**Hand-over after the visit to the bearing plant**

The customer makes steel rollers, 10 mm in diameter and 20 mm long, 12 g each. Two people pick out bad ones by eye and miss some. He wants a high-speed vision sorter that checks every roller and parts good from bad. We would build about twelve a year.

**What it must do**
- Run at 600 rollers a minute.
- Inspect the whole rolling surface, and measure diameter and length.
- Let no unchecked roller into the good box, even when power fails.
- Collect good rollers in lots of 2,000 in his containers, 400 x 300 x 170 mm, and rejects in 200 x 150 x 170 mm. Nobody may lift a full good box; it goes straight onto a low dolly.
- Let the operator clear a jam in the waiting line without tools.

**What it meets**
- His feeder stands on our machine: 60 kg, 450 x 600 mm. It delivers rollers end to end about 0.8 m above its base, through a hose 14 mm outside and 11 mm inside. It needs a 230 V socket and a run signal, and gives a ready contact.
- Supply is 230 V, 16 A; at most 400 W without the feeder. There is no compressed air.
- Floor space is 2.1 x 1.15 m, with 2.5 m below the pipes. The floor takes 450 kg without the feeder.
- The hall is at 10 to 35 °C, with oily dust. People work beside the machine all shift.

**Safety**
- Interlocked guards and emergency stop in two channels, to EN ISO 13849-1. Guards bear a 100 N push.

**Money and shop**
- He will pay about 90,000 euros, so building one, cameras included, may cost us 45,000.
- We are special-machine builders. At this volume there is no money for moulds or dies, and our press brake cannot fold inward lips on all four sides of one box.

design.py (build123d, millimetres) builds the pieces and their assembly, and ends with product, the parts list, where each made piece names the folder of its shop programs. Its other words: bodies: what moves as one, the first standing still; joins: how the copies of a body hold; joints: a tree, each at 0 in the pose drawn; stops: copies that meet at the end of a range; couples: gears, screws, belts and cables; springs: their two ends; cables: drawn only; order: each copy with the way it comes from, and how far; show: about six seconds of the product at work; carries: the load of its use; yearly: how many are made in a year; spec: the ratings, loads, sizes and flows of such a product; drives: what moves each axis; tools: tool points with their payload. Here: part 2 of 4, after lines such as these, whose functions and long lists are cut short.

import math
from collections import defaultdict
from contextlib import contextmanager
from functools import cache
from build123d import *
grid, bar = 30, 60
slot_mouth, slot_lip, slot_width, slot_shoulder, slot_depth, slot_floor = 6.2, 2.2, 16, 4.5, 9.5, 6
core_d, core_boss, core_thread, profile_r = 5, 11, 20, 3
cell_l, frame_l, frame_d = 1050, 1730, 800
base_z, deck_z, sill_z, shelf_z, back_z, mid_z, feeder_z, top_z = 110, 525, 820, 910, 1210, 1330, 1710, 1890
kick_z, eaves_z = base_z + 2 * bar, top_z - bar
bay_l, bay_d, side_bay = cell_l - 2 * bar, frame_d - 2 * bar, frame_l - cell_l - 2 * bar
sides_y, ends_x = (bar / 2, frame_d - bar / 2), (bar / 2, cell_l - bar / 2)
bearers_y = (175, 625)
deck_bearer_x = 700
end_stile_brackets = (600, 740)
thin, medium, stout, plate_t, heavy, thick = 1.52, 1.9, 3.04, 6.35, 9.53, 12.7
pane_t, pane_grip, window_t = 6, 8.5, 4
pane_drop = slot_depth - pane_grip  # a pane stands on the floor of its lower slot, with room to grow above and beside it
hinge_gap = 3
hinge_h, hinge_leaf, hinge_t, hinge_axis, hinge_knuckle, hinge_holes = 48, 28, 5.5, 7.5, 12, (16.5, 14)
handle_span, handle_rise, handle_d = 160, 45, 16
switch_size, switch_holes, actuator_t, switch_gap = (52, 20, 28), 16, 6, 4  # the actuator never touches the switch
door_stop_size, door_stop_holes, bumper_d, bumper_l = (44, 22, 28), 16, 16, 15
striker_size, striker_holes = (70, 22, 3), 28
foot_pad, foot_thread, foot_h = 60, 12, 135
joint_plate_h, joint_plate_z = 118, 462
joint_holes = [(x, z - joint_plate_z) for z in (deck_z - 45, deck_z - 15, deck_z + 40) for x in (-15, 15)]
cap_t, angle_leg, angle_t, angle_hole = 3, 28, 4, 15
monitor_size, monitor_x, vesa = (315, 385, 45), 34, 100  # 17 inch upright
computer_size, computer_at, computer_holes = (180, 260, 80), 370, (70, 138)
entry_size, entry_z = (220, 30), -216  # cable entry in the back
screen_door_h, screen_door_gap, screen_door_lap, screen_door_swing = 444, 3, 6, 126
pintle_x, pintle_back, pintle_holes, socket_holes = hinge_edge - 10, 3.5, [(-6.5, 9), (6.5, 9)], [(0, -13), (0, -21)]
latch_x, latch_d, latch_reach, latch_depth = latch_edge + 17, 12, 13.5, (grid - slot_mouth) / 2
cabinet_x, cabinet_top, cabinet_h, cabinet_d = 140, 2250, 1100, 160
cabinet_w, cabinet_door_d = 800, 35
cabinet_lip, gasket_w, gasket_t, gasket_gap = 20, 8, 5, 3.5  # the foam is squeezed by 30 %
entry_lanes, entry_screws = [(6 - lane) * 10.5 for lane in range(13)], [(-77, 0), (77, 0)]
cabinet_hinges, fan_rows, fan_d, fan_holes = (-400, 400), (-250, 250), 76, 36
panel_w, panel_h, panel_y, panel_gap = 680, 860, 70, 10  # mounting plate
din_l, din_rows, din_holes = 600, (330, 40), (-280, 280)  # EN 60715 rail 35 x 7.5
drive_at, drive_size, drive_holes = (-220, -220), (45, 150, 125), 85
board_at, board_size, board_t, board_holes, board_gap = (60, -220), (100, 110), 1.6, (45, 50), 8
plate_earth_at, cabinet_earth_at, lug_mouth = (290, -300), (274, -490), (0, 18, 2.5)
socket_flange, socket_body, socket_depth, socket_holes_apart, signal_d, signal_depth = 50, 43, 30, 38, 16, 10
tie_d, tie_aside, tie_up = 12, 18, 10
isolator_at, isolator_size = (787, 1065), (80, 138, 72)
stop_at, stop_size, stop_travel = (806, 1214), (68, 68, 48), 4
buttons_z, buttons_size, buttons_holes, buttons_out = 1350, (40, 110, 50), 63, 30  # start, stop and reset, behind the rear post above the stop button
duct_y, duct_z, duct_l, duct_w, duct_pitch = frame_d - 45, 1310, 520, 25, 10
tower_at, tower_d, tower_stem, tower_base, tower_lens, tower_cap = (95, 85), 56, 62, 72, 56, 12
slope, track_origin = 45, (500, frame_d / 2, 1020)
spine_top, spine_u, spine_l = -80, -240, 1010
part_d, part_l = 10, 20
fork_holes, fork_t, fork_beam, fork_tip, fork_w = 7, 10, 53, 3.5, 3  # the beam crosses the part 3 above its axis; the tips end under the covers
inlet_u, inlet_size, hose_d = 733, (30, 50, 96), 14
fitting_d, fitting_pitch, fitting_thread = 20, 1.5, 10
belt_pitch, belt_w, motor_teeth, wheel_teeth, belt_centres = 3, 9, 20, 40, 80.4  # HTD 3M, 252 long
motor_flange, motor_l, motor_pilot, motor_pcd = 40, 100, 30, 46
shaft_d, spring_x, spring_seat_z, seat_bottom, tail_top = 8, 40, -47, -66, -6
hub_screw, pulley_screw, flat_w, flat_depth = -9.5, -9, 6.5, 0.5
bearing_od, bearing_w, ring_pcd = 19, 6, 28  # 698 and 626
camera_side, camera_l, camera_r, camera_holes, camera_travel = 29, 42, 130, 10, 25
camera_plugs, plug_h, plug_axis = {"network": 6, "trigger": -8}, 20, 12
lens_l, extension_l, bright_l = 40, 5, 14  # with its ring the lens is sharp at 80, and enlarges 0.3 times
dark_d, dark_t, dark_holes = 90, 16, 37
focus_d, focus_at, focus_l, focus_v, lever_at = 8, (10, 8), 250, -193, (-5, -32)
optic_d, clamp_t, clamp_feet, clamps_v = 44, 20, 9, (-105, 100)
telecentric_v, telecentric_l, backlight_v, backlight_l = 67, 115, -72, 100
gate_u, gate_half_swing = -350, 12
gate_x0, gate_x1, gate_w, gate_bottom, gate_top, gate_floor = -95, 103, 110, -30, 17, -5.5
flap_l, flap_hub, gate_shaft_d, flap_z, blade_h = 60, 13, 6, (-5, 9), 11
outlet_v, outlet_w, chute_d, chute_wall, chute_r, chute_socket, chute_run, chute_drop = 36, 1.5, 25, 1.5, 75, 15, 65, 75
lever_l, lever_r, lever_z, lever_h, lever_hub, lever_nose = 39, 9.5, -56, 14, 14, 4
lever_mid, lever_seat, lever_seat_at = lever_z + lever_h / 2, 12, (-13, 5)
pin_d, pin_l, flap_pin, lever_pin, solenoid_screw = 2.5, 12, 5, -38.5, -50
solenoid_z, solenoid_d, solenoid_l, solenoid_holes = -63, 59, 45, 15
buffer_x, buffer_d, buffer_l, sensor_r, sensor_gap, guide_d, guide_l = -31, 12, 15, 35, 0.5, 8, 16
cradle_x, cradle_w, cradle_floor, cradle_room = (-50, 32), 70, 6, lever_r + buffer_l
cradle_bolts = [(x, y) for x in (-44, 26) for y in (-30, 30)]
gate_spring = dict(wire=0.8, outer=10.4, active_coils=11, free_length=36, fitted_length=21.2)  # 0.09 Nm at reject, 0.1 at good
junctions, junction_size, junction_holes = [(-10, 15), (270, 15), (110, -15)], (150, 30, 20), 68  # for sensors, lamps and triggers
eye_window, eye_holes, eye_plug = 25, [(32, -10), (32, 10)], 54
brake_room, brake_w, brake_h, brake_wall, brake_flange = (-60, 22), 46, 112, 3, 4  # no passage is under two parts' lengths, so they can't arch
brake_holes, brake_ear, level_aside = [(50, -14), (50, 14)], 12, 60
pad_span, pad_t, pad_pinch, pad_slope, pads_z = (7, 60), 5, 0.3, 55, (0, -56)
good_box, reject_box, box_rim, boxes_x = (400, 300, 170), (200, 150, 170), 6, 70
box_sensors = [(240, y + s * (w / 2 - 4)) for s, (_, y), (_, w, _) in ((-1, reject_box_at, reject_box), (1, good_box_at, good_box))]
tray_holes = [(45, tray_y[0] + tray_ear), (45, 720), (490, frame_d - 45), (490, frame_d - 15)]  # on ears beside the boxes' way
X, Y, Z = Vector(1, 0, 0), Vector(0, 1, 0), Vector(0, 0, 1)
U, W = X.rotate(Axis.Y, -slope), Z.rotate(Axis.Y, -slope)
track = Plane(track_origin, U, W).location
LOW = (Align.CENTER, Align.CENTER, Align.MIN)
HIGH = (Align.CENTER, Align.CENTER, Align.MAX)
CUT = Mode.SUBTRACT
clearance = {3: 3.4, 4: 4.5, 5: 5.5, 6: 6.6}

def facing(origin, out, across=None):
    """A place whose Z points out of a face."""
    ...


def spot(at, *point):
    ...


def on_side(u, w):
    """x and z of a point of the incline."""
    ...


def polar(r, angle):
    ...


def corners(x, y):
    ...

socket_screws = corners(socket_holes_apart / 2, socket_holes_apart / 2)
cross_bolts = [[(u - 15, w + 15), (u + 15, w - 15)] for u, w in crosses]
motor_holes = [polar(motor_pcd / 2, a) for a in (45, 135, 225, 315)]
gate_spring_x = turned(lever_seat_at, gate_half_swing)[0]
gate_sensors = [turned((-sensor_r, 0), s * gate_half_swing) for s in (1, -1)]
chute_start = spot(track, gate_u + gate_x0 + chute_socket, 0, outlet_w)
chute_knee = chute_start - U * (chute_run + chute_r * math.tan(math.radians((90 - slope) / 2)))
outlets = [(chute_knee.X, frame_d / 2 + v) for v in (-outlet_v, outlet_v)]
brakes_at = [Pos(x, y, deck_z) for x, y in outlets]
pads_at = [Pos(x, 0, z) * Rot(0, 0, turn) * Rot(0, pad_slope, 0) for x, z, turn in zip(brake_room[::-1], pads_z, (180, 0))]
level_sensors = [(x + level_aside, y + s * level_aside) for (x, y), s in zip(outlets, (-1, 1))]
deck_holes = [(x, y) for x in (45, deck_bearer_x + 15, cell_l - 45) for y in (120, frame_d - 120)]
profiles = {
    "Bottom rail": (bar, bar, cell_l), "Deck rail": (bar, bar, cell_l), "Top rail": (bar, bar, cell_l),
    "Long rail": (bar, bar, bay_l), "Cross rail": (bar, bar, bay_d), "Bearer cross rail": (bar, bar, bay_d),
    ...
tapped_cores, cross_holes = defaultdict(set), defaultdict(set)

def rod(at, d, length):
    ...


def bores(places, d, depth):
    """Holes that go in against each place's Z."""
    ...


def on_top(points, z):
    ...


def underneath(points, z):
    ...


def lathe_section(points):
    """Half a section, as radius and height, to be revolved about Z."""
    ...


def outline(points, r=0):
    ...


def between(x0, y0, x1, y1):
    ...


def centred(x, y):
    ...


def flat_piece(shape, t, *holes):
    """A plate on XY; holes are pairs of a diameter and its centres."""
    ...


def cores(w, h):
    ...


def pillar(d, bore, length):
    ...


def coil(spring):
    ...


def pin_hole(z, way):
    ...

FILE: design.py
def make_flap():
    with BuildPart() as flap:
        with BuildSketch(Plane.XY.offset(flap_z[0])):
            Circle(flap_hub / 2)
            with Locations((flap_l - 1, 0)):
                Circle(1)
            Polygon((0.6, -6.47), (flap_l - 0.9, -0.99), (flap_l - 0.9, 0.99), (0.6, 6.47), align=None)
        extrude(amount=blade_h)
        add(rod(Pos(0, 0, flap_z[0]), flap_hub, flap_z[1] - flap_z[0]))
        add(bores([Pos(0, 0, flap_z[1])], gate_shaft_d + 0.02, flap_z[1] - flap_z[0]) + [pin_hole(flap_pin, Y)], mode=CUT)
    return flap.part


def make_gate_shaft():
    r, collar = gate_shaft_d / 2, gate_bottom + 3 * bearing_w
    with BuildPart() as shaft:
        revolve(lathe_section([(0, -44), (r - 0.4, -44), (r, -43.6), (r, collar), (4.75, collar), (4.75, flap_z[0]), (r, flap_z[0]), (r, flap_z[1] - 0.4), (r - 0.4, flap_z[1]), (0, flap_z[1])]), Axis.Z)
        add([pin_hole(flap_pin, X), pin_hole(lever_pin, X)], mode=CUT)
    return shaft.part


def make_gate_lever():
    """Couples the solenoid to the shaft, and meets spring and sensors. At each end of the stroke a flank lands square on a buffer."""
    root = polar(lever_r, 90 + gate_half_swing)
    tip = root[1] - (lever_l + root[0]) * math.tan(math.radians(gate_half_swing))
    with BuildPart() as lever:
        with BuildSketch(Plane.XY.offset(lever_z)):
            with BuildLine():
                Polyline(root, (-lever_l, tip), (-lever_l, -tip), (root[0], -root[1]))
                ThreePointArc((root[0], -root[1]), (lever_r, 0), root)
            make_face()
        extrude(amount=lever_h, dir=Z)
        with Locations((0, 0, lever_z)):
            Cylinder(lever_hub / 2, gate_bottom - lever_nose - lever_z, align=LOW)
            Cylinder(4.75, gate_bottom - lever_z, align=LOW)
        add(bores(on_top([(0, 0)], gate_bottom), gate_shaft_d + 0.02, gate_bottom - lever_z), mode=CUT)
        add([pin_hole(lever_pin, Y)] + bores([facing((lever_r, 0, solenoid_screw), X)], 4, lever_r - 1), mode=CUT)
        add(rod(facing((*lever_seat_at, lever_mid), Y), lever_seat, lever_r), mode=CUT)
    return lever.part


def make_solenoid_cradle():
    """Leads the solenoid's heat into the housing; its walls carry the buffers and the spring."""
    floor, wall = solenoid_z + cradle_floor, cradle_w / 2 - cradle_room
    outside = lambda x, s: facing((x, s * cradle_w / 2, lever_mid), Y * s)
    with BuildPart() as cradle:
        extrude(Pos(0, 0, solenoid_z) * outline(between(cradle_x[0], -cradle_w / 2, cradle_x[1], cradle_w / 2), 2), gate_bottom - solenoid_z, dir=Z)
        extrude(Pos(0, 0, floor) * outline(between(cradle_x[0], -cradle_room, cradle_x[1], cradle_room)), gate_bottom - floor, dir=Z, mode=CUT)
        for d, centres in ((10, [(0, 0)]), (clearance[4], [(0, -solenoid_holes), (0, solenoid_holes)]), (5, gate_sensors)):
            add(bores(on_top(centres, floor), d, cradle_floor), mode=CUT)
        add(bores(on_top(cradle_bolts, gate_bottom), clearance[4], gate_bottom - solenoid_z), mode=CUT)
        add(bores([outside(buffer_x, -1), outside(buffer_x, 1)], 4, wall) + bores([outside(gate_spring_x, 1)], guide_d - 0.02, wall), mode=CUT)
    return cradle.part


def make_gate_spring():
    return coil(gate_spring)


def make_gate_pillar():
    return pillar(14, clearance[6], gate_bottom - spine_top)


def make_chute():
    """Starts in the gate's socket, and ends over a light frame on the deck."""
    knee = chute_knee - chute_start
    foot = knee - Z * (chute_drop + chute_r * math.tan(math.radians((90 - slope) / 2)))
    with BuildPart() as chute:
        with BuildLine():
            FilletPolyline((0, 0, 0), knee, foot, radius=chute_r)
        with BuildSketch(Plane((0, 0, 0), Y, -U)):
            Circle(chute_d / 2)
            Circle(chute_d / 2 - chute_wall, mode=CUT)
        sweep()
    return chute.part


def make_drop_brake():
    """Hangs under the deck on two thumb screws. The parts zigzag down two steep rubber pads, and leave downwards through a mouth that takes two fingers."""
    (x0, x1), (start, end), half = brake_room, pad_span, brake_w / 2
    ledge, ear = pad_t + brake_wall, brake_holes[0][0] + brake_ear
    with BuildPart() as brake:
        extrude(outline(between(x0 - brake_wall, -half - brake_wall, x1 + brake_wall, half + brake_wall), brake_wall), brake_h, dir=-Z)
        extrude(outline(between(0, -half - brake_wall, ear, half + brake_wall), brake_wall), brake_flange, dir=-Z)
        with BuildSketch(Plane.XZ):  # a rib between the screws
            Polygon((x1, -brake_flange), (ear, -brake_flange), (x1, x1 - ear), align=None)
        extrude(amount=brake_wall / 2, both=True)
        extrude(outline(between(x0, -half, x1, half)), brake_h, dir=-Z, mode=CUT)
        add(bores(on_top(brake_holes, 0), clearance[5], brake_flange), mode=CUT)
        for at in pads_at:
            side = at * Plane.XZ.location
            extrude(side * outline([(0, 0), (ledge * math.tan(math.radians(pad_slope)), -ledge), (end, -ledge), (end, 0)]), half, both=True)
            extrude(side * outline(between(start, -pad_t, end, 0)), half, both=True, mode=CUT)
            extrude(side * outline(between(start + pad_pinch, -pad_t, end - pad_pinch, -pad_pinch)), half + brake_wall, both=True, mode=CUT)  # slots that pinch the pad's ends all round
    return brake.part


def make_brake_pad():
    half = brake_w / 2 + brake_wall
    return flat_piece(outline(between(pad_span[0], -half, pad_span[1], half)), pad_t)


# ---------------------------------------------------------------- standard parts

button_heads = {3: (5.7, 1.65, 2), 4: (7.6, 2.2, 2.5), 5: (9.5, 2.75, 3), 6: (10.5, 3.3, 4)}
cap_heads = {3: (5.5, 2.5), 4: (7, 3), 5: (8.5, 4), 6: (10, 5)}


def hexagon(across_flats, z=0):
    with BuildSketch(Plane.XY.offset(z)) as shape:
        RegularPolygon(across_flats / 2, 6, major_radius=False)
    return shape.sketch


def shank(d, length):
    return [(0, -length), (0.4 * d, -length), (d / 2, 0.1 * d - length), (d / 2, 0)]


def make_button_screw(d, length):
    head, h, key = button_heads[d]
    with BuildPart() as screw:
        revolve(lathe_section(shank(d, length) + [(head / 2, 0), (head / 2, 0.15 * h), (0.42 * head, 0.55 * h), (0.66 * key, h), (0, h)]), Axis.Z)
        extrude(hexagon(key, h), -0.6 * h, mode=CUT)
    return screw.part


def make_cap_screw(d, length):
    head, key = cap_heads[d]
    with BuildPart() as screw:
        revolve(lathe_section(shank(d, length) + [(head / 2, 0), (head / 2, 0.9 * d), (0.45 * head, d), (0, d)]), Axis.Z)
        extrude(hexagon(key, d), -0.55 * d, mode=CUT)
    return screw.part


def make_set_screw(d, length):
    with BuildPart() as screw:
        revolve(lathe_section(shank(d, length) + [(0, 0)]), Axis.Z)
        extrude(hexagon(d / 2), -0.39 * length, mode=CUT)
    return screw.part


def make_tapping_screw():
    with BuildPart() as screw:
        revolve(lathe_section([(0, -9.5), (0.4, -9.5), (2.1, -6.14), (2.1, 0), (4, 0), (4, 2), (2.6, 3.5), (0, 3.5)]), Axis.Z)
    return screw.part


def nut(d, across_flats, h):
    with BuildPart() as blank:
        extrude(hexagon(across_flats), h)
        Hole(d / 2)
    return blank.part


def make_nut():
    return nut(5, 8, 4.7)


def nylon_nut(d, across_flats, thread_h, h):
    with BuildPart() as lock:
        extrude(hexagon(across_flats), thread_h)
        Cylinder(0.44 * across_flats, h, align=LOW)
        Hole(d / 2)
    return lock.part


def make_lock_nut():
    return nylon_nut(4, 7, 3.2, 5)


def make_collar_nut():
    return nylon_nut(focus_d, 13, 6.8, 9.2)


def make_jam_nut():
    return nut(focus_d, 13, 4)


def make_foot_nut():
    return nut(foot_thread, 18, 10.8)


def make_sensor_nut():
    return nut(5, 7, 2.5)


def make_gland_nut():
    return nut(20, 24, 5)


def make_socket_nut():
    return nut(signal_d, 19, 3)


def make_tower_nut():
    return nut(18, 24, 5)


def make_lock_ring():
    return nut(22, 27, 4)


def make_latch_nut():
    return nut(latch_d, 14, 2.5)


def ring(outer, inner, h):
    with BuildPart() as tube:
        Cylinder(outer / 2, h, align=LOW)
        Hole(inner / 2)
    return tube.part


def make_washer():
    return ring(12, 6.4, 1.6)


def make_thrust_washer():
    return ring(16, 8.4, 1.6)


def make_small_washer():
    return ring(10, 5.3, 1)


def make_lock_washer():
    return ring(10, 5.3, 0.6)


def make_earth_lug():
    """A crimped ring terminal; its barrel lies along Y."""
    with BuildPart() as lug:
        Cylinder(5, 0.8, align=LOW)
        Box(3, 10, 0.8, align=(Align.CENTER, Align.MIN, Align.MIN))
        add(rod(facing(lug_mouth, -Y), 5, 10))
        Hole(2.65)
    return lug.part


def make_plate_standoff():
    return ring(8.7, 6, panel_gap)


def make_board_standoff():
    return ring(4.2, 3, board_gap + 2)


def make_focus_screw():
    with BuildPart() as screw:
        revolve(lathe_section(shank(focus_d, focus_l) + [(0, 0)]), Axis.Z)
    return screw.part


def stud(d):
    """Pressed into a sheet, flush with its far face on z = 0."""
    with BuildPart() as pin:
        Cylinder(d / 2, 10, align=LOW)
        chamfer(pin.edges().group_by(Axis.Z)[-1], 0.12 * d)
    return pin.part


def make_clinch_nut():
    with BuildPart() as clinch:
        Cylinder(4.35, 2, align=LOW)
        Cylinder(3.2, 0.9, align=HIGH)
        Hole(2.5)
    return clinch.part


def make_stud():
    return stud(5)


def make_small_stud():
    return stud(4)


def make_wheel_bearing_inner():
    return ring(11.5, shaft_d, bearing_w)


def make_wheel_bearing_outer():
    return ring(bearing_od, 12, bearing_w)


def make_gate_bearing_inner():
    return ring(10.2, gate_shaft_d, bearing_w)


def make_gate_bearing_outer():
    return ring(bearing_od, 10.8, bearing_w)


def make_slot_nut():
    """Slides along the slot, which runs along X; z = 0 bears under the lips."""
    with BuildPart() as block:
        with BuildSketch(Plane.YZ):
            Polygon((-6, 0), (-6, -3.3), (-4.2, -5.3), (4.2, -5.3), (6, -3.3), (6, 0), align=None)
        extrude(amount=8, both=True)
        Hole(3)
    return block.part


def make_hammer_nut():
    """Drops through the slot's mouth. Two corners are rounded and let it turn; after a quarter turn the other two strike the slot's walls."""
    w, l = slot_mouth - 0.3, slot_width - 0.4
    with BuildPart() as head:
        with BuildSketch():
            Circle(l / 2)
            with Locations((-w / 4, l / 4), (w / 4, -l / 4)):
                Rectangle(w / 2, l / 2)
            Rectangle(w, l + 2, mode=Mode.INTERSECT)
        extrude(amount=-2)
        Box(w, 12, 3.4, align=HIGH)
        Hole(2.5)
    return head.part


def make_spring_pin():
    """Coiled, at its fitted size."""
    with BuildPart() as pin:
        Cylinder(pin_d / 2 + 0.02, pin_l)
        chamfer(pin.edges().filter_by(GeomType.CIRCLE), 0.3)
        Hole(0.6)
    return pin.part


def make_spring_guide():
    with BuildPart() as pin:
        Cylinder(guide_d / 2, guide_l, align=LOW)
        chamfer(pin.edges().filter_by(GeomType.CIRCLE), 0.6)
    return pin.part


# ---------------------------------------------------------------- bought fittings

def make_end_cap():
    with BuildPart() as cap:
        with BuildSketch():
            RectangleRounded(bar, bar, profile_r)
        extrude(amount=cap_t)
        chamfer(cap.edges().group_by(Axis.Z)[-1], 0.8)
        add(bores(on_top(cores(bar, bar), 0), core_d + 0.08, 6))
    return cap.part


def make_angle_bracket():
    """Its corner lies along Y; the legs run along X and Z."""
    with BuildPart() as angle:
        with BuildSketch(Plane.XZ):
            Polygon((0, 0), (angle_leg, 0), (angle_leg, angle_t), (angle_t, angle_leg), (0, angle_leg), align=None)
        extrude(amount=angle_leg / 2, both=True)
        with Locations((angle_t, 0, angle_t)):
            Box(angle_leg, angle_leg - 6, angle_leg, align=(Align.MIN, Align.CENTER, Align.MIN), mode=CUT)
        add(bores([Pos(angle_hole, 0, angle_t), facing((angle_t, 0, angle_hole), X)], clearance[5], angle_t), mode=CUT)
    return angle.part


def make_foot_pad():
    with BuildPart() as pad:
        revolve(lathe_section([(0, 0), (foot_pad / 2, 0), (foot_pad / 2, 5), (foot_pad / 2 - 6, 11), (12, 19), (0, 19)]), Axis.Z)
    return pad.part


def make_foot_spindle():
    with BuildPart() as spindle:
        with Locations((0, 0, 19)):
            Cylinder(foot_thread / 2, foot_h - 19, align=LOW)
        extrude(hexagon(19, 36), 9)
    return spindle.part


def hinge_half(side, knuckles):
    """A leaf on z = 0 with the pin along Y; side is the way in which it lies from the pin."""
    with BuildPart() as leaf:
        extrude(outline(between(side * 6.5, -hinge_h / 2, side * hinge_leaf, hinge_h / 2), 3), hinge_t, dir=Z)
        for y0, y1 in knuckles:
            add(rod(facing((0, y0, hinge_axis), Y), hinge_knuckle, y1 - y0))
            with Locations((side * 6, (y0 + y1) / 2, 1.5)):
                Box(12, y1 - y0, hinge_t - 1.5, align=LOW)
        add(bores(on_top([(side * hinge_holes[0], s * hinge_holes[1]) for s in (-1, 1)], hinge_t), clearance[5], hinge_t), mode=CUT)
    return leaf.part


def make_fixed_leaf():
    with BuildPart() as leaf:
        add(hinge_half(-1, [(-hinge_h / 2, -8.1), (8.1, hinge_h / 2)]))
        add(rod(facing((0, -9, hinge_axis), Y), 6, 18))
    return leaf.part


def make_door_leaf():
    with BuildPart() as leaf:
        add(hinge_half(1, [(-8, 8)]))
        add(rod(facing((0, -9, hinge_axis), Y), 6.1, 18), mode=CUT)
    return leaf.part


def pintle_block(w, z0, z1, holes):
    """Half a pivot hinge about Z; its screws come from -X."""
    with BuildPart() as block:
        extrude(Pos(0, 0, z0) * outline(centred(pintle_back, w / 2), 1), z1 - z0, dir=Z)
        add(bores([facing((-pintle_back, y, z), -X) for y, z in holes], 3, 2 * pintle_back), mode=CUT)
    return block.part


def make_pintle():
    with BuildPart() as pintle:
        add(pintle_block(20, screen_door_gap, 15, pintle_holes))
        add([rod(Pos(0, 0, 0), 6, screen_door_gap), rod(Pos(0, 0, -8), 4, 8)])
    return pintle.part


def make_pintle_socket():
    with BuildPart() as socket:
        add(pintle_block(16, -26, 0, socket_holes))
        add(bores([Pos(0, 0, 0)], 4.1, 8.5), mode=CUT)
    return socket.part


def make_latch_housing():
    """Its flange lies behind the door, on z = 0."""
    r = latch_d / 2
    with BuildPart() as housing:
        revolve(lathe_section([(3.55, -latch_depth), (r, -latch_depth), (r, -2), (8, -2), (8, 0), (r, 0), (r, 6.5), (3.55, 6.5)]), Axis.Z)
    return housing.part


def make_latch_cam():
    """Wing, spindle and cam; the cam's bevelled edges ride into the batten's slot."""
    with BuildPart() as cam:
        with BuildSketch(Plane.XY.offset(-latch_depth)):
            Circle(latch_reach)
            Rectangle(latch_reach, 8, align=(Align.MAX, Align.CENTER), mode=Mode.INTERSECT)
            Circle(5)
        extrude(amount=-3)
        with BuildSketch(Plane.YZ.offset(-latch_reach)):
            Polygon((2, -latch_depth), (4, -latch_depth - 1), (4, -latch_depth), align=None)
            mirror(about=Plane.YZ)
        extrude(amount=6, mode=CUT)
        add(rod(Pos(0, 0, -latch_depth), 7, latch_depth + 8))
        add(case(2.5, 11, 16, 1, 6.5))
    return cam.part


def make_bow_handle():
    """Stands on z = 0, along Y."""
    end = handle_span / 2
    with BuildPart() as handle:
        with BuildLine() as bow:
            ThreePointArc((0, -end - 5, -8), (0, 0, handle_rise), (0, end + 5, -8))
        with BuildSketch(Plane(bow.line @ 0, X, bow.line % 0)):
            Circle(handle_d / 2)
        sweep()
        split(bisect_by=Plane.XY)
        add(bores(underneath([(0, -end), (0, end)], 0), 5, 7), mode=CUT)
    return handle.part


bumper_at = facing((0, striker_size[2], -hinge_gap - grid / 2), Y)


def make_door_switch():
    """Hangs under a rail; Y points into the cell from the door's inner face."""
    l, w, h = switch_size
    face = actuator_t + switch_gap
    with BuildPart() as switch:
        extrude(outline(between(-l / 2, face, l / 2, face + w), 2), h, dir=-Z)
        add(bores(on_top([(s * switch_holes, grid / 2) for s in (-1, 1)], 0), clearance[5], h), mode=CUT)
        add(rod(facing((0, face + w, -h / 2), Y), 10, 14))
    return switch.part


def make_door_stop():
    """Lies on a profile as the switch does, and holds the buffer."""
    l, w, h = door_stop_size
    with BuildPart() as stop:
        extrude(outline(between(-l / 2, grid - w, l / 2, grid), 2), h, dir=-Z)
        add(bores(on_top([(s * door_stop_holes, grid / 2) for s in (-1, 1)], 0), clearance[5], h), mode=CUT)
        add(rod(bumper_at, bumper_d, bumper_l), mode=CUT)
    return stop.part


def make_door_buffer():
    """Rubber, with a magnet under its face."""
    with BuildPart() as buffer:
        Cylinder(bumper_d / 2, bumper_l, align=LOW)
        fillet(buffer.edges().group_by(Axis.Z)[0], 1.5)
    return buffer.part


def make_striker():
    l, w, t = striker_size
    return flat_piece(outline(centred(l / 2, w / 2), 3), t, (clearance[5], [(-striker_holes, 0), (striker_holes, 0)]))


def make_switch_actuator():
    with BuildPart() as actuator:
        extrude(outline(centred(switch_size[0] / 2, 11), 3), actuator_t, dir=Z)
        screws = on_top([(-switch_holes, 0), (switch_holes, 0)], actuator_t)
        add(bores(screws, clearance[5], actuator_t) + bores(screws, 10.5, actuator_t - 3), mode=CUT)
    return actuator.part


def make_tower_stem():
    with BuildPart() as stem:
        revolve(lathe_section([(5, -10), (9, -10), (9, 0), (16, 0), (16, 4), (10, 7), (10, tower_stem - 22), (15, tower_stem), (5, tower_stem)]), Axis.Z)
    return stem.part


def make_tower_base():
    r = tower_d / 2
    with BuildPart() as base:
        revolve(lathe_section([(0, 0), (r - 6, 0), (r - 1, 5), (r - 1, 38), (r, 39), (r, tower_base), (0, tower_base)]), Axis.Z)
    return base.part


def make_tower_lens():
    r = tower_d / 2
    ribs = [point for z in range(6, tower_lens - 6, 8) for point in ((r, z), (r - 0.8, z + 2), (r, z + 4))]
    with BuildPart() as lens:
        revolve(lathe_section([(0, 0), (r, 0), *ribs, (r, tower_lens), (0, tower_lens)]), Axis.Z)
    return lens.part


def make_tower_cap():
    with BuildPart() as cap:
        Cylinder(tower_d / 2, tower_cap, align=LOW)
        fillet(cap.edges().group_by(Axis.Z)[-1], 6)
    return cap.part


def case(w, h, depth, r, z=0):
    """A moulded block that stands on z, with rounded corners and a broken front edge."""
    with BuildPart() as block:
        with BuildSketch(Plane.XY.offset(z)):
            RectangleRounded(w, h, r)
        extrude(amount=depth)
        chamfer(block.edges().group_by(Axis.Z)[-1], min(1, r / 2))
    return block.part


def switch_base(w, h, depth, screws, glands):
    """The open lower half of a switch box, with its cable glands."""
    with BuildPart() as base:
        add(case(w, h, depth, 6))
        extrude(Pos(0, 0, 3) * outline(centred(w / 2 - 3, h / 2 - 3), 3), depth, dir=Z, mode=CUT)
        add(bores(on_top(screws, 3), clearance[5], 3), mode=CUT)
        for x, side in glands:
            add(rod(facing((x, side * (h / 2 - 1), depth / 2), Y * side), 18, 17))
            add(rod(facing((x, side * (h / 2 - 4), depth / 2), Y * side), 10.5, 22), mode=CUT)
        with Locations((0, 0, 3)):
            Box(w - 14, h / 4, depth - 6, align=LOW)  # contact block
    return base.part


isolator_screws = [(isolator_at[0] - frame_d + 15, s * 50) for s in (-1, 1)]
stop_screws = [(stop_at[0] - frame_d + 15, s * 20) for s in (-1, 1)]


def make_isolator_base():
    return switch_base(*isolator_size[:2], isolator_size[2] / 2, isolator_screws, [(25, 1), (10, -1)])


def make_isolator_lid():
    w, h, depth = isolator_size
    return case(w, h, depth / 2, 6, depth / 2)


def make_isolator_dial():
    with BuildPart() as dial:
        add(case(56, 56, 5, 12, isolator_size[2]))
        Hole(4.05, isolator_size[2] + 5)
    return dial.part


def make_isolator_knob():
    with BuildPart() as knob:
        with Locations((0, 0, isolator_size[2] + 5)):
            Cylinder(22, 7, align=LOW)
        add(case(12, 46, 24, 5, isolator_size[2] + 5))
        add(rod(Pos(0, 0, isolator_size[2]), 8, 5))
    return knob.part


def make_stop_base():
    return switch_base(*stop_size[:2], stop_size[2] / 2, stop_screws, [(21, 1)])


def make_stop_lid():
    w, h, depth = stop_size
    with BuildPart() as lid:
        add(case(w, h, depth / 2, 6, depth / 2))
        add(bores([Pos(0, 0, depth)], 22.1, 6 + stop_travel), mode=CUT)
    return lid.part


def make_stop_button():
    z = stop_size[2]
    with BuildPart() as button:
        revolve(lathe_section([(0, z - 6), (11, z - 6), (11, z + 16), (15, z + 18), (15, z + 28), (11, z + 32), (0, z + 33)]), Axis.Z)
    return button.part


def make_control_box():
    """Its foot lies on z = 0, along a slot. Start, stop and reset face -X, and the gland +X; the buttons are drawn fixed."""
    depth, l, h = buttons_size
    face = -grid / 2
    with BuildPart() as box:
        add(Pos(face + depth / 2, 0) * case(depth, l, h, 3))
        with BuildSketch():
            SlotCenterToCenter(2 * buttons_holes, 14, rotation=90)
        extrude(amount=3)
        add([rod(facing((face, y, buttons_out), -X), 22, 4) for y in (-35, 0, 35)] + [rod(facing((face + depth, 0, buttons_out), X), 14, 12)])
        add(bores(on_top([(0, -buttons_holes), (0, buttons_holes)], 3), clearance[5], 3), mode=CUT)
    return box.part


def make_cable_duct():
    """Slotted wiring duct with its lid, along Y."""
    with BuildPart() as duct:
        Box(duct_w, duct_l, duct_w, align=LOW)
        with Locations((0, 0, 1.5)):
            Box(duct_w - 3, duct_l, duct_w - 3, align=LOW, mode=CUT)
        with Locations((0, 0, 7)), GridLocations(0, duct_pitch, 1, duct_l // duct_pitch - 1):
            Box(duct_w, 4, 13, align=LOW, mode=CUT)
        screws = on_top([(0, s * (duct_l / 2 - 40)) for s in (-1, 1)], duct_w)
        add(bores(screws, clearance[5], duct_w) + bores(screws, 10.5, 2), mode=CUT)
    return duct.part


def make_gland():
    with BuildPart() as gland:
        revolve(lathe_section([(5.5, -8), (10, -8), (10, 20), (8, 25), (5.5, 25)]), Axis.Z)
        add(nut(16, 24, 4))
        add(Pos(0, 0, 8) * nut(16, 23, 10))
    return gland.part


def make_cable_entry():
    """Seals and grips thirteen cables in the cabinet's back."""
    with BuildPart() as entry:
        add(case(168, 58, 3, 4))
        add(case(140, 30, 8, 6))
        add(bores(on_top([(x, 0) for x in entry_lanes], 8), 6.2, 8) + bores(on_top(entry_screws, 3), clearance[4], 3), mode=CUT)
    return entry.part


def make_feeder_socket():  # CEE 7/3
    """Its flange lies on z = 0, outside the cabinet."""
    with BuildPart() as socket:
        add(case(socket_flange, socket_flange, 3, 4))
        Cylinder(socket_body / 2, socket_depth, align=HIGH)
        add(bores([Pos(0, 0, 3)], 39, 17.5) + bores(on_top([(-9.5, 0), (9.5, 0)], 3), 5.5, 30), mode=CUT)
        add(bores(on_top(socket_screws, 3), clearance[4], 3), mode=CUT)
    return socket.part


def make_signal_socket():  # M12, A-coded
    with BuildPart() as socket:
        revolve(lathe_section([(0, -signal_depth), (signal_d / 2, -signal_depth), (signal_d / 2, 0), (7, 0), (7, 14), (6, 14), (6, 5), (4, 5), (4, 13), (0, 13)]), Axis.Z)
        add(nut(12, 19, 4))
    return socket.part


def make_cable_holder():
    """Its screw is at the origin, and the cables run along Y through a tie that is drawn at its widest."""
    with BuildPart() as holder:
        extrude(outline(between(-7, -7, tie_aside + 6, 7), 2), 3, dir=Z)
        tie = facing((tie_aside, -2.5, tie_up), Y)
        add(rod(tie, tie_d + 3, 5))
        add([rod(tie, tie_d, 5)] + bores([Pos(0, 0, 3)], clearance[5], 3), mode=CUT)
    return holder.part


def make_cable_bush():
    """Lines the slot in the screen box's back, which lies from z = 0 to one sheet up."""
    with BuildPart() as bush:
        for z, h, more, mode in ((thin, 2, 6, Mode.ADD), (0, thin, 0, Mode.ADD), (-1.5, 1.5, 1.2, Mode.ADD), (-1.5, thin + 3.5, -3, CUT)):
            with BuildSketch(Plane.XY.offset(z)):
                SlotOverall(entry_size[0] + more, entry_size[1] + more)
            extrude(amount=h, mode=mode)
    return bush.part


def make_gasket():
    """Four lengths of foam strip on the door's lips, at their free thickness."""
    w, h = cabinet_w - cabinet_lip - thin, cabinet_h - cabinet_lip - thin
    with BuildPart() as gasket:
        with BuildSketch():
            Rectangle(w + gasket_w, h + gasket_w)
            Rectangle(w - gasket_w, h - gasket_w, mode=CUT)
        extrude(amount=gasket_t)
    return gasket.part


def make_lock_housing():
    with BuildPart() as housing:
        revolve(lathe_section([(7.05, -4), (14, -4), (14, 0), (11, 0), (11, cabinet_door_d), (7.05, cabinet_door_d)]), Axis.Z)
    return housing.part


cam_z, cam_t, cam_ramp = cabinet_door_d + gasket_gap + thin, 4, 2.2


def make_lock_spindle():
    with BuildPart() as spindle:
        add(rod(Pos(0, 0, -3), 14, cam_z + 3))
        Box(8, 8, cam_z + cam_t, align=LOW)
        with Locations((0, 0, -3)):
            Box(3, 10, 4, align=LOW, mode=CUT)
        add(bores([Pos(0, 0, cam_z + cam_t)], 5, 12), mode=CUT)
    return spindle.part


def make_lock_cam():
    """Its bevelled edges ride up behind the cabinet's lip, and draw the door into its gasket."""
    with BuildPart() as cam:
        with BuildSketch(Plane.XY.offset(cam_z)):
            add(outline(between(-9, -9, 36, 9), 4))
            Rectangle(8.1, 8.1, mode=CUT)
        extrude(amount=cam_t)
        with BuildSketch(Plane.YZ.offset(10)):
            Polygon((3, cam_z), (9, cam_z), (9, cam_z + cam_ramp), align=None)
            mirror(about=Plane.YZ)
        extrude(amount=26, mode=CUT)
    return cam.part


def make_mains_plug():  # CEE 7/7
    with BuildPart() as plug:
        revolve(lathe_section([(0, 0), (18.5, 0), (18.5, 22), (8, 42), (6, 60), (0, 60)]), Axis.Z)
        add(bores(on_top([(-9.5, 0), (9.5, 0)], 0), 4.8, 19))
    return plug.part


def crate(l, w, h):
    with BuildPart() as box:
        add(case(l - 2 * box_rim, w - 2 * box_rim, h, 8))
        add(case(l, w, 14, 10, h - 14))
        extrude(Pos(0, 0, 2.5) * outline(centred(l / 2 - 8, w / 2 - 8), 6), h, dir=Z, mode=CUT)
    return box.part


def make_good_box():
    return crate(*good_box)


def make_reject_box():
    return crate(*reject_box)


def make_hose_fitting():
    """Its collet grips the hose, 14 x 11, whose bore runs on through it."""
    bore, r = (part_d + 1) / 2, fitting_d / 2
    with BuildPart() as fitting:
        revolve(lathe_section([(bore, -fitting_thread), (r, -fitting_thread), (r, 0), (11, 0), (11, 17), (8.5, 17), (8.5, 19), (10.5, 19), (10.5, 21),
                               (hose_d / 2, 21), (hose_d / 2, 2), (bore, 2)]), Axis.Z)
        add(nut(fitting_d, 24, 6))
    return fitting.part


def make_roller():
    with BuildPart() as roller:
        Cylinder(part_d / 2, part_l)
        chamfer(roller.edges().filter_by(GeomType.CIRCLE), 0.8)
    return roller.part


# ---------------------------------------------------------------- bought drives, optics and sensors

def make_servo_motor():
    """The flange's face is z = 0, the body lies along +Z."""
    with BuildPart() as motor:
        Box(motor_flange, motor_flange, motor_l - 25, align=LOW)
        chamfer(motor.edges().filter_by(Axis.Z), 2)
        add(case(38, 38, 25, 6, motor_l - 25))
        add(rod(Pos(0, 0, -2.5), motor_pilot, 2.5))
        with Locations((0, motor_flange / 2, 30), (0, motor_flange / 2, motor_l - 14)):
            Box(18, 20, 16)  # power and encoder sockets
        add(bores(underneath(motor_holes, 0), 4, 9) + bores(underneath([(0, 0)], -2.5), shaft_d + 0.1, 22.5), mode=CUT)
    return motor.part


def make_servo_shaft():
    with BuildPart() as shaft:
        add(rod(Pos(0, 0, -25), shaft_d, 45))
        with Locations((shaft_d / 2, 0, -15)):
            Box(1, shaft_d, 20, mode=CUT)
    return shaft.part


def pitch_r(teeth):
    return teeth * belt_pitch / (2 * math.pi)


def pulley(teeth, nose):
    """HTD 3M, two flanges; z = 0 is the belt's middle, and the hub lies toward -Z."""
    r = pitch_r(teeth) - 0.38
    with BuildPart() as wheel:
        with BuildSketch(Plane.XY.offset(-5)):
            Circle(r)
            with PolarLocations(r - 0.3, teeth):
                Circle(0.9, mode=CUT)
        extrude(amount=10)
        add([rod(Pos(0, 0, z), 2 * r + 4, 1) for z in (-6, 5)] + [rod(Pos(0, 0, -12), 16, 6), rod(Pos(0, 0, -12 - nose), 11, nose)])
        add(bores([Pos(0, 0, 6)], shaft_d, 30) + bores([facing((8, 0, pulley_screw), X)], 3, 6), mode=CUT)
    return wheel.part


def make_wheel_pulley():
    return pulley(wheel_teeth, 2)


def make_motor_pulley():
    return pulley(motor_teeth, 1)

def make_timing_belt():
    """About the wheel's axis, with the motor along Y; its teeth lie in the pulleys' grooves."""
    big, small = pitch_r(wheel_teeth) - 0.38, pitch_r(motor_teeth) - 0.38
    lean = math.degrees(math.asin((big - small) / belt_centres))
    with BuildPart() as belt:
        for extra, mode in ((1.2, Mode.ADD), (0, CUT)):
            (x0, y0), (x1, y1) = polar(big + extra, lean), polar(small + extra, lean)
            with BuildSketch():
                with BuildLine():
                    ThreePointArc((-x0, y0), (0, -big - extra), (x0, y0))
                    Line((x0, y0), (x1, belt_centres + y1))
                    ThreePointArc((x1, belt_centres + y1), (0, belt_centres + small + extra), (-x1, belt_centres + y1))
                    Line((-x1, belt_centres + y1), (-x0, y0))
                make_face()
            extrude(amount=belt_w / 2, both=True, mode=mode)
    return belt.part


def make_gate_solenoid():
    with BuildPart() as solenoid:
        Cylinder(solenoid_d / 2, solenoid_l, align=HIGH)
        chamfer(solenoid.edges().group_by(Axis.Z)[0], 2)
        add(rod(Pos(0, 0, 0), 9.9, 2))
        add(bores(on_top([(0, -solenoid_holes), (0, solenoid_holes)], 0), 4, 8) + bores([Pos(0, 0, 2)], gate_shaft_d + 0.1, 27), mode=CUT)
    return solenoid.part


def make_solenoid_shaft():
    with BuildPart() as shaft:
        add(rod(Pos(0, 0, -25), gate_shaft_d, 43))
        with Locations((gate_shaft_d / 2, 0, 13)):
            Box(1, gate_shaft_d, 10, mode=CUT)
    return shaft.part


def make_buffer():
    with BuildPart() as buffer:
        revolve(lathe_section([(0, -10), (2, -10), (2, 0), (buffer_d / 2, 0), (buffer_d / 2, buffer_l - 1), (buffer_d / 2 - 1, buffer_l), (0, buffer_l)]), Axis.Z)
    return buffer.part


def make_gate_sensor():
    with BuildPart() as sensor:
        revolve(lathe_section([(0, -28), (2, -28), (2, -24), (2.5, -24), (2.5, 0), (0, 0)]), Axis.Z)
    return sensor.part


def barrel_sensor():
    with BuildPart() as sensor:
        revolve(lathe_section([(0, -20), (9, -20), (9, 0), (11, 0), (11, 4), (8, 4), (8, 30), (6, 30), (6, 44), (0, 44)]), Axis.Z)
    return sensor.part


def make_level_sensor():
    return barrel_sensor()


def make_box_sensor():
    return barrel_sensor()


def make_light_frame():
    """Its beams fill the window, which is wider than the chute's bore."""
    with BuildPart() as frame:
        extrude(outline(between(-20, -20, eye_plug - 9, 20), 2), fork_t, dir=Z)
        Box(eye_window, eye_window, fork_t, align=LOW, mode=CUT)
        add(bores(on_top(eye_holes, fork_t), clearance[4], fork_t), mode=CUT)
        add(rod(facing((eye_plug, 0, fork_t / 2), -X), 8, 9))
    return frame.part


def make_light_barrier():
    """A fork on z = 0; its screws lie on X, and its beam crosses the gap at the far end."""
    with BuildPart() as fork:
        tip = fork_beam + fork_tip
        extrude(outline([(-25, -8), (25, -8), (25, tip), (15, tip), (15, 20), (-15, 20), (-15, tip), (-25, tip)], 1.5), fork_t, dir=Z)
        add(bores(on_top([(-fork_holes, 0), (fork_holes, 0)], fork_t), clearance[4], fork_t), mode=CUT)
        add(rod(facing((25, 4, fork_t / 2), X), 8, 9))
    return fork.part


def make_junction_box():
    """Twelve M8 ports on top, and the trunk's M16 connector with its plug at one end."""
    with BuildPart() as box:
        add(case(*junction_size, 3))
        add(rod(facing((-junction_size[0] / 2, 0, junction_size[2] / 2), -X), 18, trunk_plug))
        add([rod(Pos(x, y, junction_size[2]), 8, 8) for x, y in junction_ports])
        screws = on_top([(-junction_holes, 0), (junction_holes, 0)], junction_size[2])
        add(bores(screws, clearance[5], junction_size[2]) + bores(screws, 10.5, junction_size[2] - 5), mode=CUT)
    return box.part


junction_ports, trunk_plug = [(x, y) for x in range(50, -51, -20) for y in (7, -7)], 30


def make_camera():
    """The C-mount's face is z = 0, the body lies along +Z, and its base faces +X. Its two angled plugs lead off toward -X."""
    with BuildPart() as camera:
        Box(camera_side, camera_side, camera_l, align=LOW)
        chamfer(camera.edges().filter_by(Axis.Z), 1)
        add(bores(underneath([(0, 0)], 0), 25.4, 5), mode=CUT)
        add(bores([facing((camera_side / 2, s * camera_holes, camera_l / 2), X) for s in (-1, 1)], 3, 5), mode=CUT)
        with Locations((-4, camera_plugs["network"], camera_l)):
            Box(camera_side - 8, 15, plug_h, align=LOW)  # RJ45
        trigger = camera_plugs["trigger"]
        add([rod(Pos(0, trigger, camera_l), 10, plug_h - 2), rod(facing((0, trigger, camera_l + plug_axis), -X), 8, camera_side / 2)])  # M8
    return camera.part


def make_extension_ring():
    """C-mount at both ends; its shoulder is z = 0."""
    with BuildPart() as tube:
        revolve(lathe_section([(10, 4), (12.7, 4), (12.7, 0), (14, 0), (14, -extension_l), (12.7, -extension_l), (12.7, -0.5), (10, -0.5)]), Axis.Z)
    return tube.part


def make_lens():
    """C-mount, 1 inch x 32, on z = 0; M27 x 0.5 filter thread in front."""
    with BuildPart() as lens:
        revolve(lathe_section([(0, 4), (12.7, 4), (12.7, 0), (14, 0), (14, -8), (15, -8), (15, -18), (14, -18), (14, -22), (15, -22), (15, -lens_l), (13.5, -lens_l), (13.5, 4 - lens_l), (0, 4 - lens_l)]), Axis.Z)
    return lens.part


def make_bright_field_light():
    with BuildPart() as light:
        revolve(lathe_section([(11, 3), (13.5, 3), (13.5, 0), (24, 0), (25, -1), (25, -bright_l), (23, -bright_l), (13, 4 - bright_l), (11, 4 - bright_l)]), Axis.Z)
    return light.part


def make_dark_field_light():
    """Its LEDs lie on the cone and graze the part; two holes are plain, two are tapped M4."""
    with BuildPart() as light:
        revolve(lathe_section([(25, 0), (dark_d / 2, 0), (dark_d / 2, dark_t), (32, dark_t), (25, 4)]), Axis.Z)
        add(bores(on_top([(-dark_holes, 0), (dark_holes, 0)], dark_t), clearance[4], dark_t) + bores(on_top([(0, -dark_holes), (0, dark_holes)], dark_t), 4, 10), mode=CUT)
    return light.part


def make_telecentric_lens():
    """C-mount on z = 0; the barrel lies toward -Z."""
    r, l = optic_d / 2, telecentric_l
    with BuildPart() as lens:
        revolve(lathe_section([(0, 4), (12.7, 4), (12.7, 0), (15, 0), (15, -32), (r, -48), (r, -l), (r - 3, -l), (r - 3, 3 - l), (0, 3 - l)]), Axis.Z)
    return lens.part


def make_backlight():
    r = optic_d / 2
    with BuildPart() as light:
        revolve(lathe_section([(0, 3), (r - 3, 3), (r - 3, 0), (r, 0), (r, 55), (14, 68), (14, backlight_l - 8), (4, backlight_l - 8), (4, backlight_l), (0, backlight_l)]), Axis.Z)
    return light.part


def make_thumb_screw():
    with BuildPart() as screw:
        revolve(lathe_section(shank(5, 10) + [(9, 0), (9, 2), (5, 3), (5, 8), (10, 8), (10, 13), (0, 13)]), Axis.Z)
    return screw.part


def make_cover_screw():
    with BuildPart() as screw:
        revolve(lathe_section(shank(4, 12) + [(4, 0), (4, 6), (8, 6), (8, 9.5), (0, 9.5)]), Axis.Z)
    return screw.part


def make_clamp_lever():
    with BuildPart() as lever:
        revolve(lathe_section(shank(6, 30) + [(6.5, 0), (6.5, 21), (5, 23), (0, 23)]), Axis.Z)
        extrude(Pos(0, 0, 14) * outline([(0, -5), (0, 5), (-45, 3.5), (-45, -3.5)], 2), 7, dir=Z)
    return lever.part


def make_monitor():
    """The screen is z = 0, the body lies along +Z."""
    w, h, depth = monitor_size
    with BuildPart() as monitor:
        add(case(w, h, depth, 5))
        Box(w - 40, h - 40, 2, align=LOW, mode=CUT)
        add(bores(on_top(corners(vesa / 2, vesa / 2), depth), 4, 10), mode=CUT)
    return monitor.part


def make_computer():
    l, w, h = computer_size
    with BuildPart() as computer:
        Box(l, w, h, align=LOW)
        Box(l - 20, 2 * computer_holes[1] + 16, 3, align=LOW)
        with Locations((0, 0, h)), GridLocations(0, 12, 1, 20):
            Box(l, 6, 14, align=HIGH, mode=CUT)
        with Locations((l / 2, 0, 30)), GridLocations(0, 24, 1, 8):
            Box(6, 16, 14)  # camera, network and supply sockets
        add(bores(on_top(corners(*computer_holes), 3), clearance[4], 3), mode=CUT)
    return computer.part


def make_din_rail():
    with BuildPart() as rail:
        with BuildSketch(Plane.YZ):
            half = [(13.5, 0), (13.5, 6.5), (17.5, 6.5), (17.5, 7.5), (12.5, 7.5), (12.5, 1)]
            Polygon(*half, *[(-y, z) for y, z in half[::-1]], align=None)
        extrude(amount=din_l / 2, both=True)
        add(bores(on_top([(x, 0) for x in din_holes], 1), clearance[5], 1), mode=CUT)
    return rail.part


# Devices on the mounting rails: width, height, depth, row, place along it, terminals a side
devices = {
    "Breaker": (36, 85, 70, 0, 220, 2), "Power supply": (60, 125, 115, 0, 130, 3), "Contactor": (45, 70, 80, 0, 30, 5),
    "Safety relay": (45, 100, 115, 0, -130, 6), "Controller": (200, 100, 75, 1, -120, 12), "Terminal block": (120, 55, 45, 1, 150, 10),
    "Mains terminals": (48, 55, 45, 0, 270, 6), "Feeder breaker": (36, 85, 70, 0, -200, 2),
}


def terminal_x(name, k):
    w, *_, count = devices[name]
    return (k + 0.5) * w / count - w / 2


def rail_device(name):
    """Clips over the rail's flanges; its terminals open to the front, in a row at the top and one at the bottom."""
    w, h, depth, *_, count = devices[name]
    with BuildPart() as device:
        with BuildSketch(Plane.YZ):
            half = [(15, 4.5), (h / 2, 4.5), (h / 2, 0.7 * depth), (h / 4, 0.7 * depth), (h / 4, depth)]
            hook = [(15, 6.5), (17.55, 6.5), (17.55, 7.5)]
            side = hook[::-1] + half
            Polygon(*side, *[(-y, z) for y, z in side[::-1]], align=None)
        extrude(amount=w / 2, both=True)
        add(bores([Pos(terminal_x(name, k), s * (h / 2 - 6), 0.7 * depth) for k in range(count) for s in (-1, 1)], 5, 3), mode=CUT)
    return device.part


def make_breaker():
    return rail_device("Breaker")


def make_feeder_breaker():
    return rail_device("Feeder breaker")


def make_power_supply():
    return rail_device("Power supply")


def make_contactor():
    return rail_device("Contactor")


def make_safety_relay():
    return rail_device("Safety relay")


def make_controller():
    return rail_device("Controller")


def make_terminal_block():
    return rail_device("Terminal block")


def make_mains_terminals():
    return rail_device("Mains terminals")


def make_servo_drive():
    w, h, depth = drive_size
    with BuildPart() as drive:
        add(case(w, h, depth, 2))
        Box(w, 2 * drive_holes + 14, 2, align=LOW)
        add(bores(on_top([(0, -drive_holes), (0, drive_holes)], 2), clearance[5], 2), mode=CUT)
    return drive.part


def air_filter(fan):
    """A louvred filter outside the wall, on z = 0; the fan reaches in through the cut-out."""
    with BuildPart() as unit:
        add(case(96, 96, 14, 4))
        with Locations((0, 0, 14)), GridLocations(0, 9, 1, 7):
            Box(60, 4, 14, align=HIGH, mode=CUT)
        if fan:
            add(bores([Pos(0, 0, 0)], fan_d - 1, 30))
            add(bores([Pos(0, 0, 0)], fan_d - 5, 30), mode=CUT)
            add(bores([Pos(0, 0, -4)], 28, 24))
            with Locations((0, 0, -16)), PolarLocations(24.5, 7):
                Box(23, 20, 1.5, rotation=(35, 0, 0))
        add(bores(underneath([(-fan_holes, -fan_holes), (fan_holes, fan_holes)], 0), 4, 10), mode=CUT)
    return unit.part


def make_filter_fan():
    return air_filter(True)


def make_exit_filter():
    return air_filter(False)


# ---------------------------------------------------------------- laying out

places, bodies, joins, joints = defaultdict(list), defaultdict(list, frame=[]), [], []
order, members, connectors = [], [], []
benches, carriers = [order], ["frame"]
WORLD = Location()


def place(piece, at):
    places[piece].append(at)
    name = f"{piece}-{len(places[piece])}"
    bodies[carriers[-1]].append(name)
    return name


def step(names, way=None, travel=150):
    """way is a direction, or a list of moves outward."""
    comes = {} if way is None else {"path": way} if isinstance(way, list) else {"from": way.normalized(), "travel": travel}
    benches[-1].append({"put": names, **comes})


def put(piece, at, way=None, travel=150):
    name = place(piece, at)
    step([name], way, travel)
    return name


@contextmanager
def aside(name, way=None, travel=150):
    """What is put meanwhile is built on the bench, and then goes in as one."""
    steps = []
    benches.append(steps)
    yield steps
    benches.pop()
    order.append({"group": name, "steps": steps})
    step(["@" + name], way, travel)


@contextmanager
def moving(body):
    carriers.append(body)
    yield
    carriers.pop()


def heading(at, direction):
    return spot(at, *direction) - at.position


def screws(piece, at, points, out=Z, travel=80, then=()):
    """then: the further moves that lead out, where they lie in a corner."""
    names = [place(piece, at * facing(point, out)) for point in points]
    step(names, [heading(at, out) * travel, *then] if then else heading(at, out), travel)
    return names


def press_in(piece, sheet, at, points):
    """Clinched into the sheet from its far side."""
    names = [place(piece, at * Pos(*point)) for point in points]
    step(names, -heading(at, Z), 30)
    joins.extend([name, sheet, "press"] for name in names)


def at_z(points, z):
    return [(x, y, z) for x, y in points]


def host_of(point):
    """The profile in which a point lies."""
    for host in members:
        w, h, length = profiles[host["piece"]]
        x, y, z = spot(host["at"].inverse(), *point)
        if abs(x) < w / 2 and abs(y) < h / 2 and 0 < z < length:
            return host
    raise ValueError(f"no profile at {point}")


def drill_across(point, out, d, depth=None):
    """A hole into the face of a profile at that point; right through, unless a depth is given."""
    host = host_of(point - out)
    inverse = host["at"].inverse()
    local, way = spot(inverse, *point), heading(inverse, out)
    w, h, _ = profiles[host["piece"]]
    if depth is None:
        depth = w if abs(way.X) > 0.5 else h
        if way.X + way.Y < 0:
            local, way = local - way * depth, -way
    cross_holes[host["piece"]].add((tuple(round(v, 2) + 0 for v in local), tuple(round(v) for v in way), d, depth))


def tap_core(point, out):
    host = host_of(point - out)
    x, y, z = spot(host["at"].inverse(), *point)
    tapped_cores[host["piece"]].add((round(x), round(y), int(z > 1)))


def member(piece, start, along, across, way=None, travel=150, ends=(0, 1), side=None):
    """A profile with a connector screw in its cores toward side, at each of its ends; the heads slide into the slots of the next profile."""
    w, h, length = profiles[piece]
    at = facing(start, along, across)
    used = cores(w, h)
    if side is not None:
        reach = max(heading(at, (x, y, 0)).dot(side) for x, y in used)
        used = [(x, y) for x, y in used if heading(at, (x, y, 0)).dot(side) > reach - 1]
    used = sorted({used[0], used[-1]})
    name = place(piece, at)
    with aside(name.replace("-", " "), way, travel) as steps:
        step([name])
        members.append({"name": name, "piece": piece, "at": at, "steps": steps, "body": carriers[-1]})
        for end in ends:
            out = Z if end else -Z
            screws("Button screw M6x20", at, at_z(used, end * length + out.Z * slot_lip), out, 30)
            for x, y in used:
                tapped_cores[piece].add((x, y, end))
                connectors.append((spot(at, x, y, end * length), -heading(at, out)))
    return name


def slot_nuts(at, points, out=Z):
    """M6 nuts under these points of a profile's face; they are slid in before the profile is fitted."""
    way = heading(at, out)
    for point in points:
        face = spot(at, *point)
        host = host_of(face - way)
        along, length = heading(host["at"], Z), profiles[host["piece"]][2]
        with moving(host["body"]):
            name = place("Slot nut", facing(face - way * slot_lip, way, along))
        depth = (face - host["at"].position).dot(along)
        reach = min(depth, length - depth)
        host.setdefault("nuts", []).append((-reach, name, along * (1 if depth > length / 2 else -1)))


def hammer_nuts(at, points, out=Z):
    """M5 nuts that are dropped into the slot under these points, and turned."""
    way = heading(at, out)
    for point in points:
        face = spot(at, *point)
        host = host_of(face - way)
        with moving(host["body"]):
            name = place("Hammer nut", facing(face - way * slot_lip, way, heading(host["at"], Z)))
        benches[-1].append({"put": [name], "turn": {"at": face, "axis": way, "angle": 90}, "from": way, "travel": 20})


def mount(piece, at, holes, grip, screw, way=None, travel=100):
    """A piece that lies with its z = 0 on profiles, held by hammer nuts."""
    hammer_nuts(at, at_z(holes, 0))
    name = put(piece, at, way or heading(at, Z), travel)
    screws(screw, at, at_z(holes, grip), travel=40)
    return name


def cable_holders(at, points, out, beside):
    for point in points:
        mount("Cable holder", at * facing(point, out, beside), [(0, 0)], 3, "Button screw M5x10", travel=30)


def hinge(name, moves, at, axis, on="frame", **more):
    joints.append({"name": name, "type": "hinge", "on": on, "moves": moves, "at": at, "axis": axis, **more})


def slide(name, moves, at, axis, travel, **more):
    joints.append({"name": name, "type": "slide", "on": "frame", "moves": moves, "at": at, "axis": axis, "range": travel, **more})


def front_face(x, z, y=0):
    return facing((x, y, z), -Y, X)


def end_face(y, z, x=0):
    return facing((x, y, z), -X, -Y)


def cross_rail(piece, x, top, way, travel, side):
    return member(piece, (x, bar, top - profiles[piece][1] / 2), Y, -X, way, travel, side=side)


def cap(at):
    """Its ribbed pins take up the scatter of the cores; they are drawn plain."""
    joins.append([put("End cap", at, heading(at, Z), 30), host_of(spot(at, 0, 0, -1))["name"], "press"])


def glaze(piece, at, h, travel):
    """Lowers a pane into the slots of an opening of that height, whose middle is at."""
    sill = host_of(spot(at, 0, 0, pane_t / 2) - Z * (h / 2 + 1))
    joins.append([put(piece, Pos(0, 0, -pane_drop) * at, Z, travel), sill["name"], "rests"])


def foot(x, y, in_cores):
    at = facing((x, y, base_z), -Z, X)
    holes = [(-15, -15), (15, 15)]
    if in_cores:
        for point in at_z(holes, 0):
            tap_core(spot(at, *point), -Z)
    else:
        slot_nuts(at, at_z(holes, 0))
        drill_across(at.position, -Z, foot_thread + 1, 8)
    put("Foot plate", at, -Z, 30)
    screws("Button screw M6x25" if in_cores else "Button screw M6x20", at, at_z(holes, thick), travel=40)
    with aside(f"foot {len(places['Foot plate'])}", -Z, 50):
        step([place("Foot pad", Pos(x, y)), place("Foot spindle", Pos(x, y))])
        put("Foot nut", at * Pos(0, 0, thick), Z, 60)


def angle_bracket(corner, leg, other_leg):
    at = facing(corner, other_leg, leg)
    hammer_nuts(at, [(angle_hole, 0, 0)])
    hammer_nuts(at, [(0, 0, angle_hole)], X)
    put("Angle bracket", at, leg + other_leg, 20)
    screws("Button screw M5x12", at, [(angle_hole, 0, angle_t)], travel=45)
    screws("Button screw M5x12", at, [(angle_t, 0, angle_hole)], X, 45)


# ---------------------------------------------------------------- base and deck

def long_rail(piece, k, top, way=None, travel=150):
    """The rear one is the front one turned about."""
    along = -X if k else X
    return member(piece, (k * cell_l, sides_y[k], top - bar / 2), along, Z.cross(along), way, travel, ends=())


def lay_base():
    long_rail("Bottom rail", 0, base_z + bar)
    long_rail("Bottom rail", 1, base_z + bar, Z)
    cross_rail("Cross rail", ends_x[0], base_z + bar, -X, 100, X)
    for x, inward in zip(ends_x, (X, -X)):
        for y in sides_y:
            member("Leg", (x, y, base_z + bar), Z, X, -inward, 100, side=inward)
    for y in sides_y:
        member("Long rail", (bar, y, kick_z - bar / 2), X, Y, Z, 320, side=Z)
    with aside("box bearers", Z, 320):
        cross_rail("Inner cross rail", bar - grid / 2, kick_z, None, 0, Z)
        cross_rail("Bearer cross rail", ends_x[1], kick_z, Z, 100, Z)
        for y, way in zip(bearers_y, (-Y, Y)):
            member("Box bearer", (bar, y, kick_z - grid / 2), X, Y, way, 160)
    mount("Box tray", Pos(0, 0, kick_z), tray_holes, stout, "Button screw M5x12")
    glaze("End panel", end_face(frame_d / 2, (base_z + deck_z) / 2, 15 + pane_t / 2), profiles["Leg"][2], 330)
    cross_rail("Cross rail", ends_x[0], deck_z, Z, 100, X)
    for k in (0, 1):
        long_rail("Deck rail", k, deck_z, X, cell_l + 20)
    cross_rail("Cross rail", deck_bearer_x, deck_z, X, 420, X)
    cross_rail("Cross rail", ends_x[1], deck_z, X, 100, -X)
    for x in ends_x:
        for y in sides_y:
            foot(x, y, False)
    for y in sides_y:
        cap(end_face(y, base_z + bar / 2))
    joins.append([put("Divider", front_face(0, kick_z + stout, (frame_d + plate_t) / 2), Z, 320), "Box tray-1", "rests"])
    lay_deck()


frames_at = on_top(outlets, deck_z + plate_t)


def lay_deck():
    deck = Pos(0, 0, deck_z)
    hammer_nuts(deck, at_z(deck_holes, 0))
    with aside("deck", Z, 150):
        put("Deck", deck)
        for k, at in enumerate(brakes_at, 1):
            with aside(f"drop brake {k}", -Z, 30):
                brake = put("Drop brake", at)
                joins.extend([put("Brake pad", at * pad * Pos(0, 0, -pad_t), heading(at, Y), 70), brake, "press"] for pad in pads_at)
            screws("Thumb screw", at, at_z(brake_holes, -brake_flange), -Z, 130)
        for piece, points in (("Level sensor", level_sensors), ("Box sensor", box_sensors)):
            screws(piece, deck, at_z(points, plate_t), travel=40)
        for at in frames_at:
            put("Light frame", at, Z, 30)
            screws("Cap screw M4x16", at, at_z(eye_holes, fork_t), travel=30)
    screws("Button screw M5x12", deck, at_z(deck_holes, plate_t), travel=40)


def lay_posts():
    for x, inward in zip(ends_x, (X, -X)):
        for y, piece in zip(sides_y, ("Front post", "Rear post")):
            member(piece, (x, y, deck_z), Z, X, Z, ends=(1,), side=inward)
    for at in [end_face(y, joint_plate_z) for y in sides_y] + [front_face(ends_x[1], joint_plate_z), facing((ends_x[1], frame_d, joint_plate_z), Y, -X)]:
        on_end = at.position.X < 1
        slot_nuts(at, at_z(joint_holes[4 if on_end else 0:], 0))
        for point in at_z(joint_holes[:4 if on_end else 0], 0):
            tap_core(spot(at, *point), -X)
        put("Joint plate", at, heading(at, Z), 30)
        screws("Button screw M6x12", at, at_z(joint_holes, stout), travel=30)
    lift = eaves_z - deck_z + 40
    member("Door sill", (bar, bar / 2, deck_z + grid / 2), X, Z, Z, lift)  # as deep as the posts, to carry the door stops
    member("End stile", (grid / 2, bar + grid / 2, deck_z), Z, X, Y, 40, ends=())
    for z in end_stile_brackets:
        angle_bracket((grid, bar, z), X, Y)
    glaze("End pane", end_face((frame_d + grid) / 2, (deck_z + sill_z - grid) / 2, 15 + pane_t / 2), sill_z - grid - deck_z, lift)
    member("End sill", (grid / 2, bar, sill_z - grid / 2), Y, X, Z, lift)
    glaze("Inner pane", end_face(frame_d / 2, (deck_z + mid_z - grid) / 2, cell_l - 15 + pane_t / 2), mid_z - grid - deck_z, lift)
    member("End sill", (cell_l - grid / 2, bar, mid_z - grid / 2), Y, X, Z, lift)
    y, low, high = frame_d - grid / 2, deck_z + grid / 2, back_z - bar - grid / 2
    with aside("rear guard", Z, lift):
        member("Guard rail", (bar, y, low), X, Y)
        glaze("Guard pane", front_face(cell_l / 2, (low + high) / 2, y + pane_t / 2), high - low - grid, 150)
        for x, way in ((bar + grid / 2, -X), (cell_l - bar - grid / 2, X)):
            member("Guard stile", (x, y, low + grid / 2), Z, X, way, 60)
        member("Guard rail", (bar, y, high), X, Y, X, bay_l + 30)
    member("Back rail", (bar, y, back_z - bar / 2), X, Y, Z, lift)
    glaze("Back pane", front_face(cell_l / 2, (back_z + eaves_z) / 2, y + pane_t / 2), eaves_z - back_z, lift)


# ---------------------------------------------------------------- incline

def across_track(u, v, w):
    """u and w as X and Y, with Z to the front."""
    return track * facing((u, v, w), -Y, X)


def along_track(u, v, w):
    """v and w as X and Y, with Z uphill."""
    return track * facing((u, v, w), X, Y)


def gusset_faces():
    """Outer faces of the front and rear gussets, each with the way that points out."""
    return ((bar, -Y), (frame_d - bar, Y))


def screw_cross_member(k, y, out):
    points = [(x, y, z) for x, z in (on_side(*pair) for pair in cross_bolts[k])]
    for point in points:
        tap_core(Vector(point) - out * plate_t, out)
    screws("Button screw M6x20", WORLD, points, out, 40)
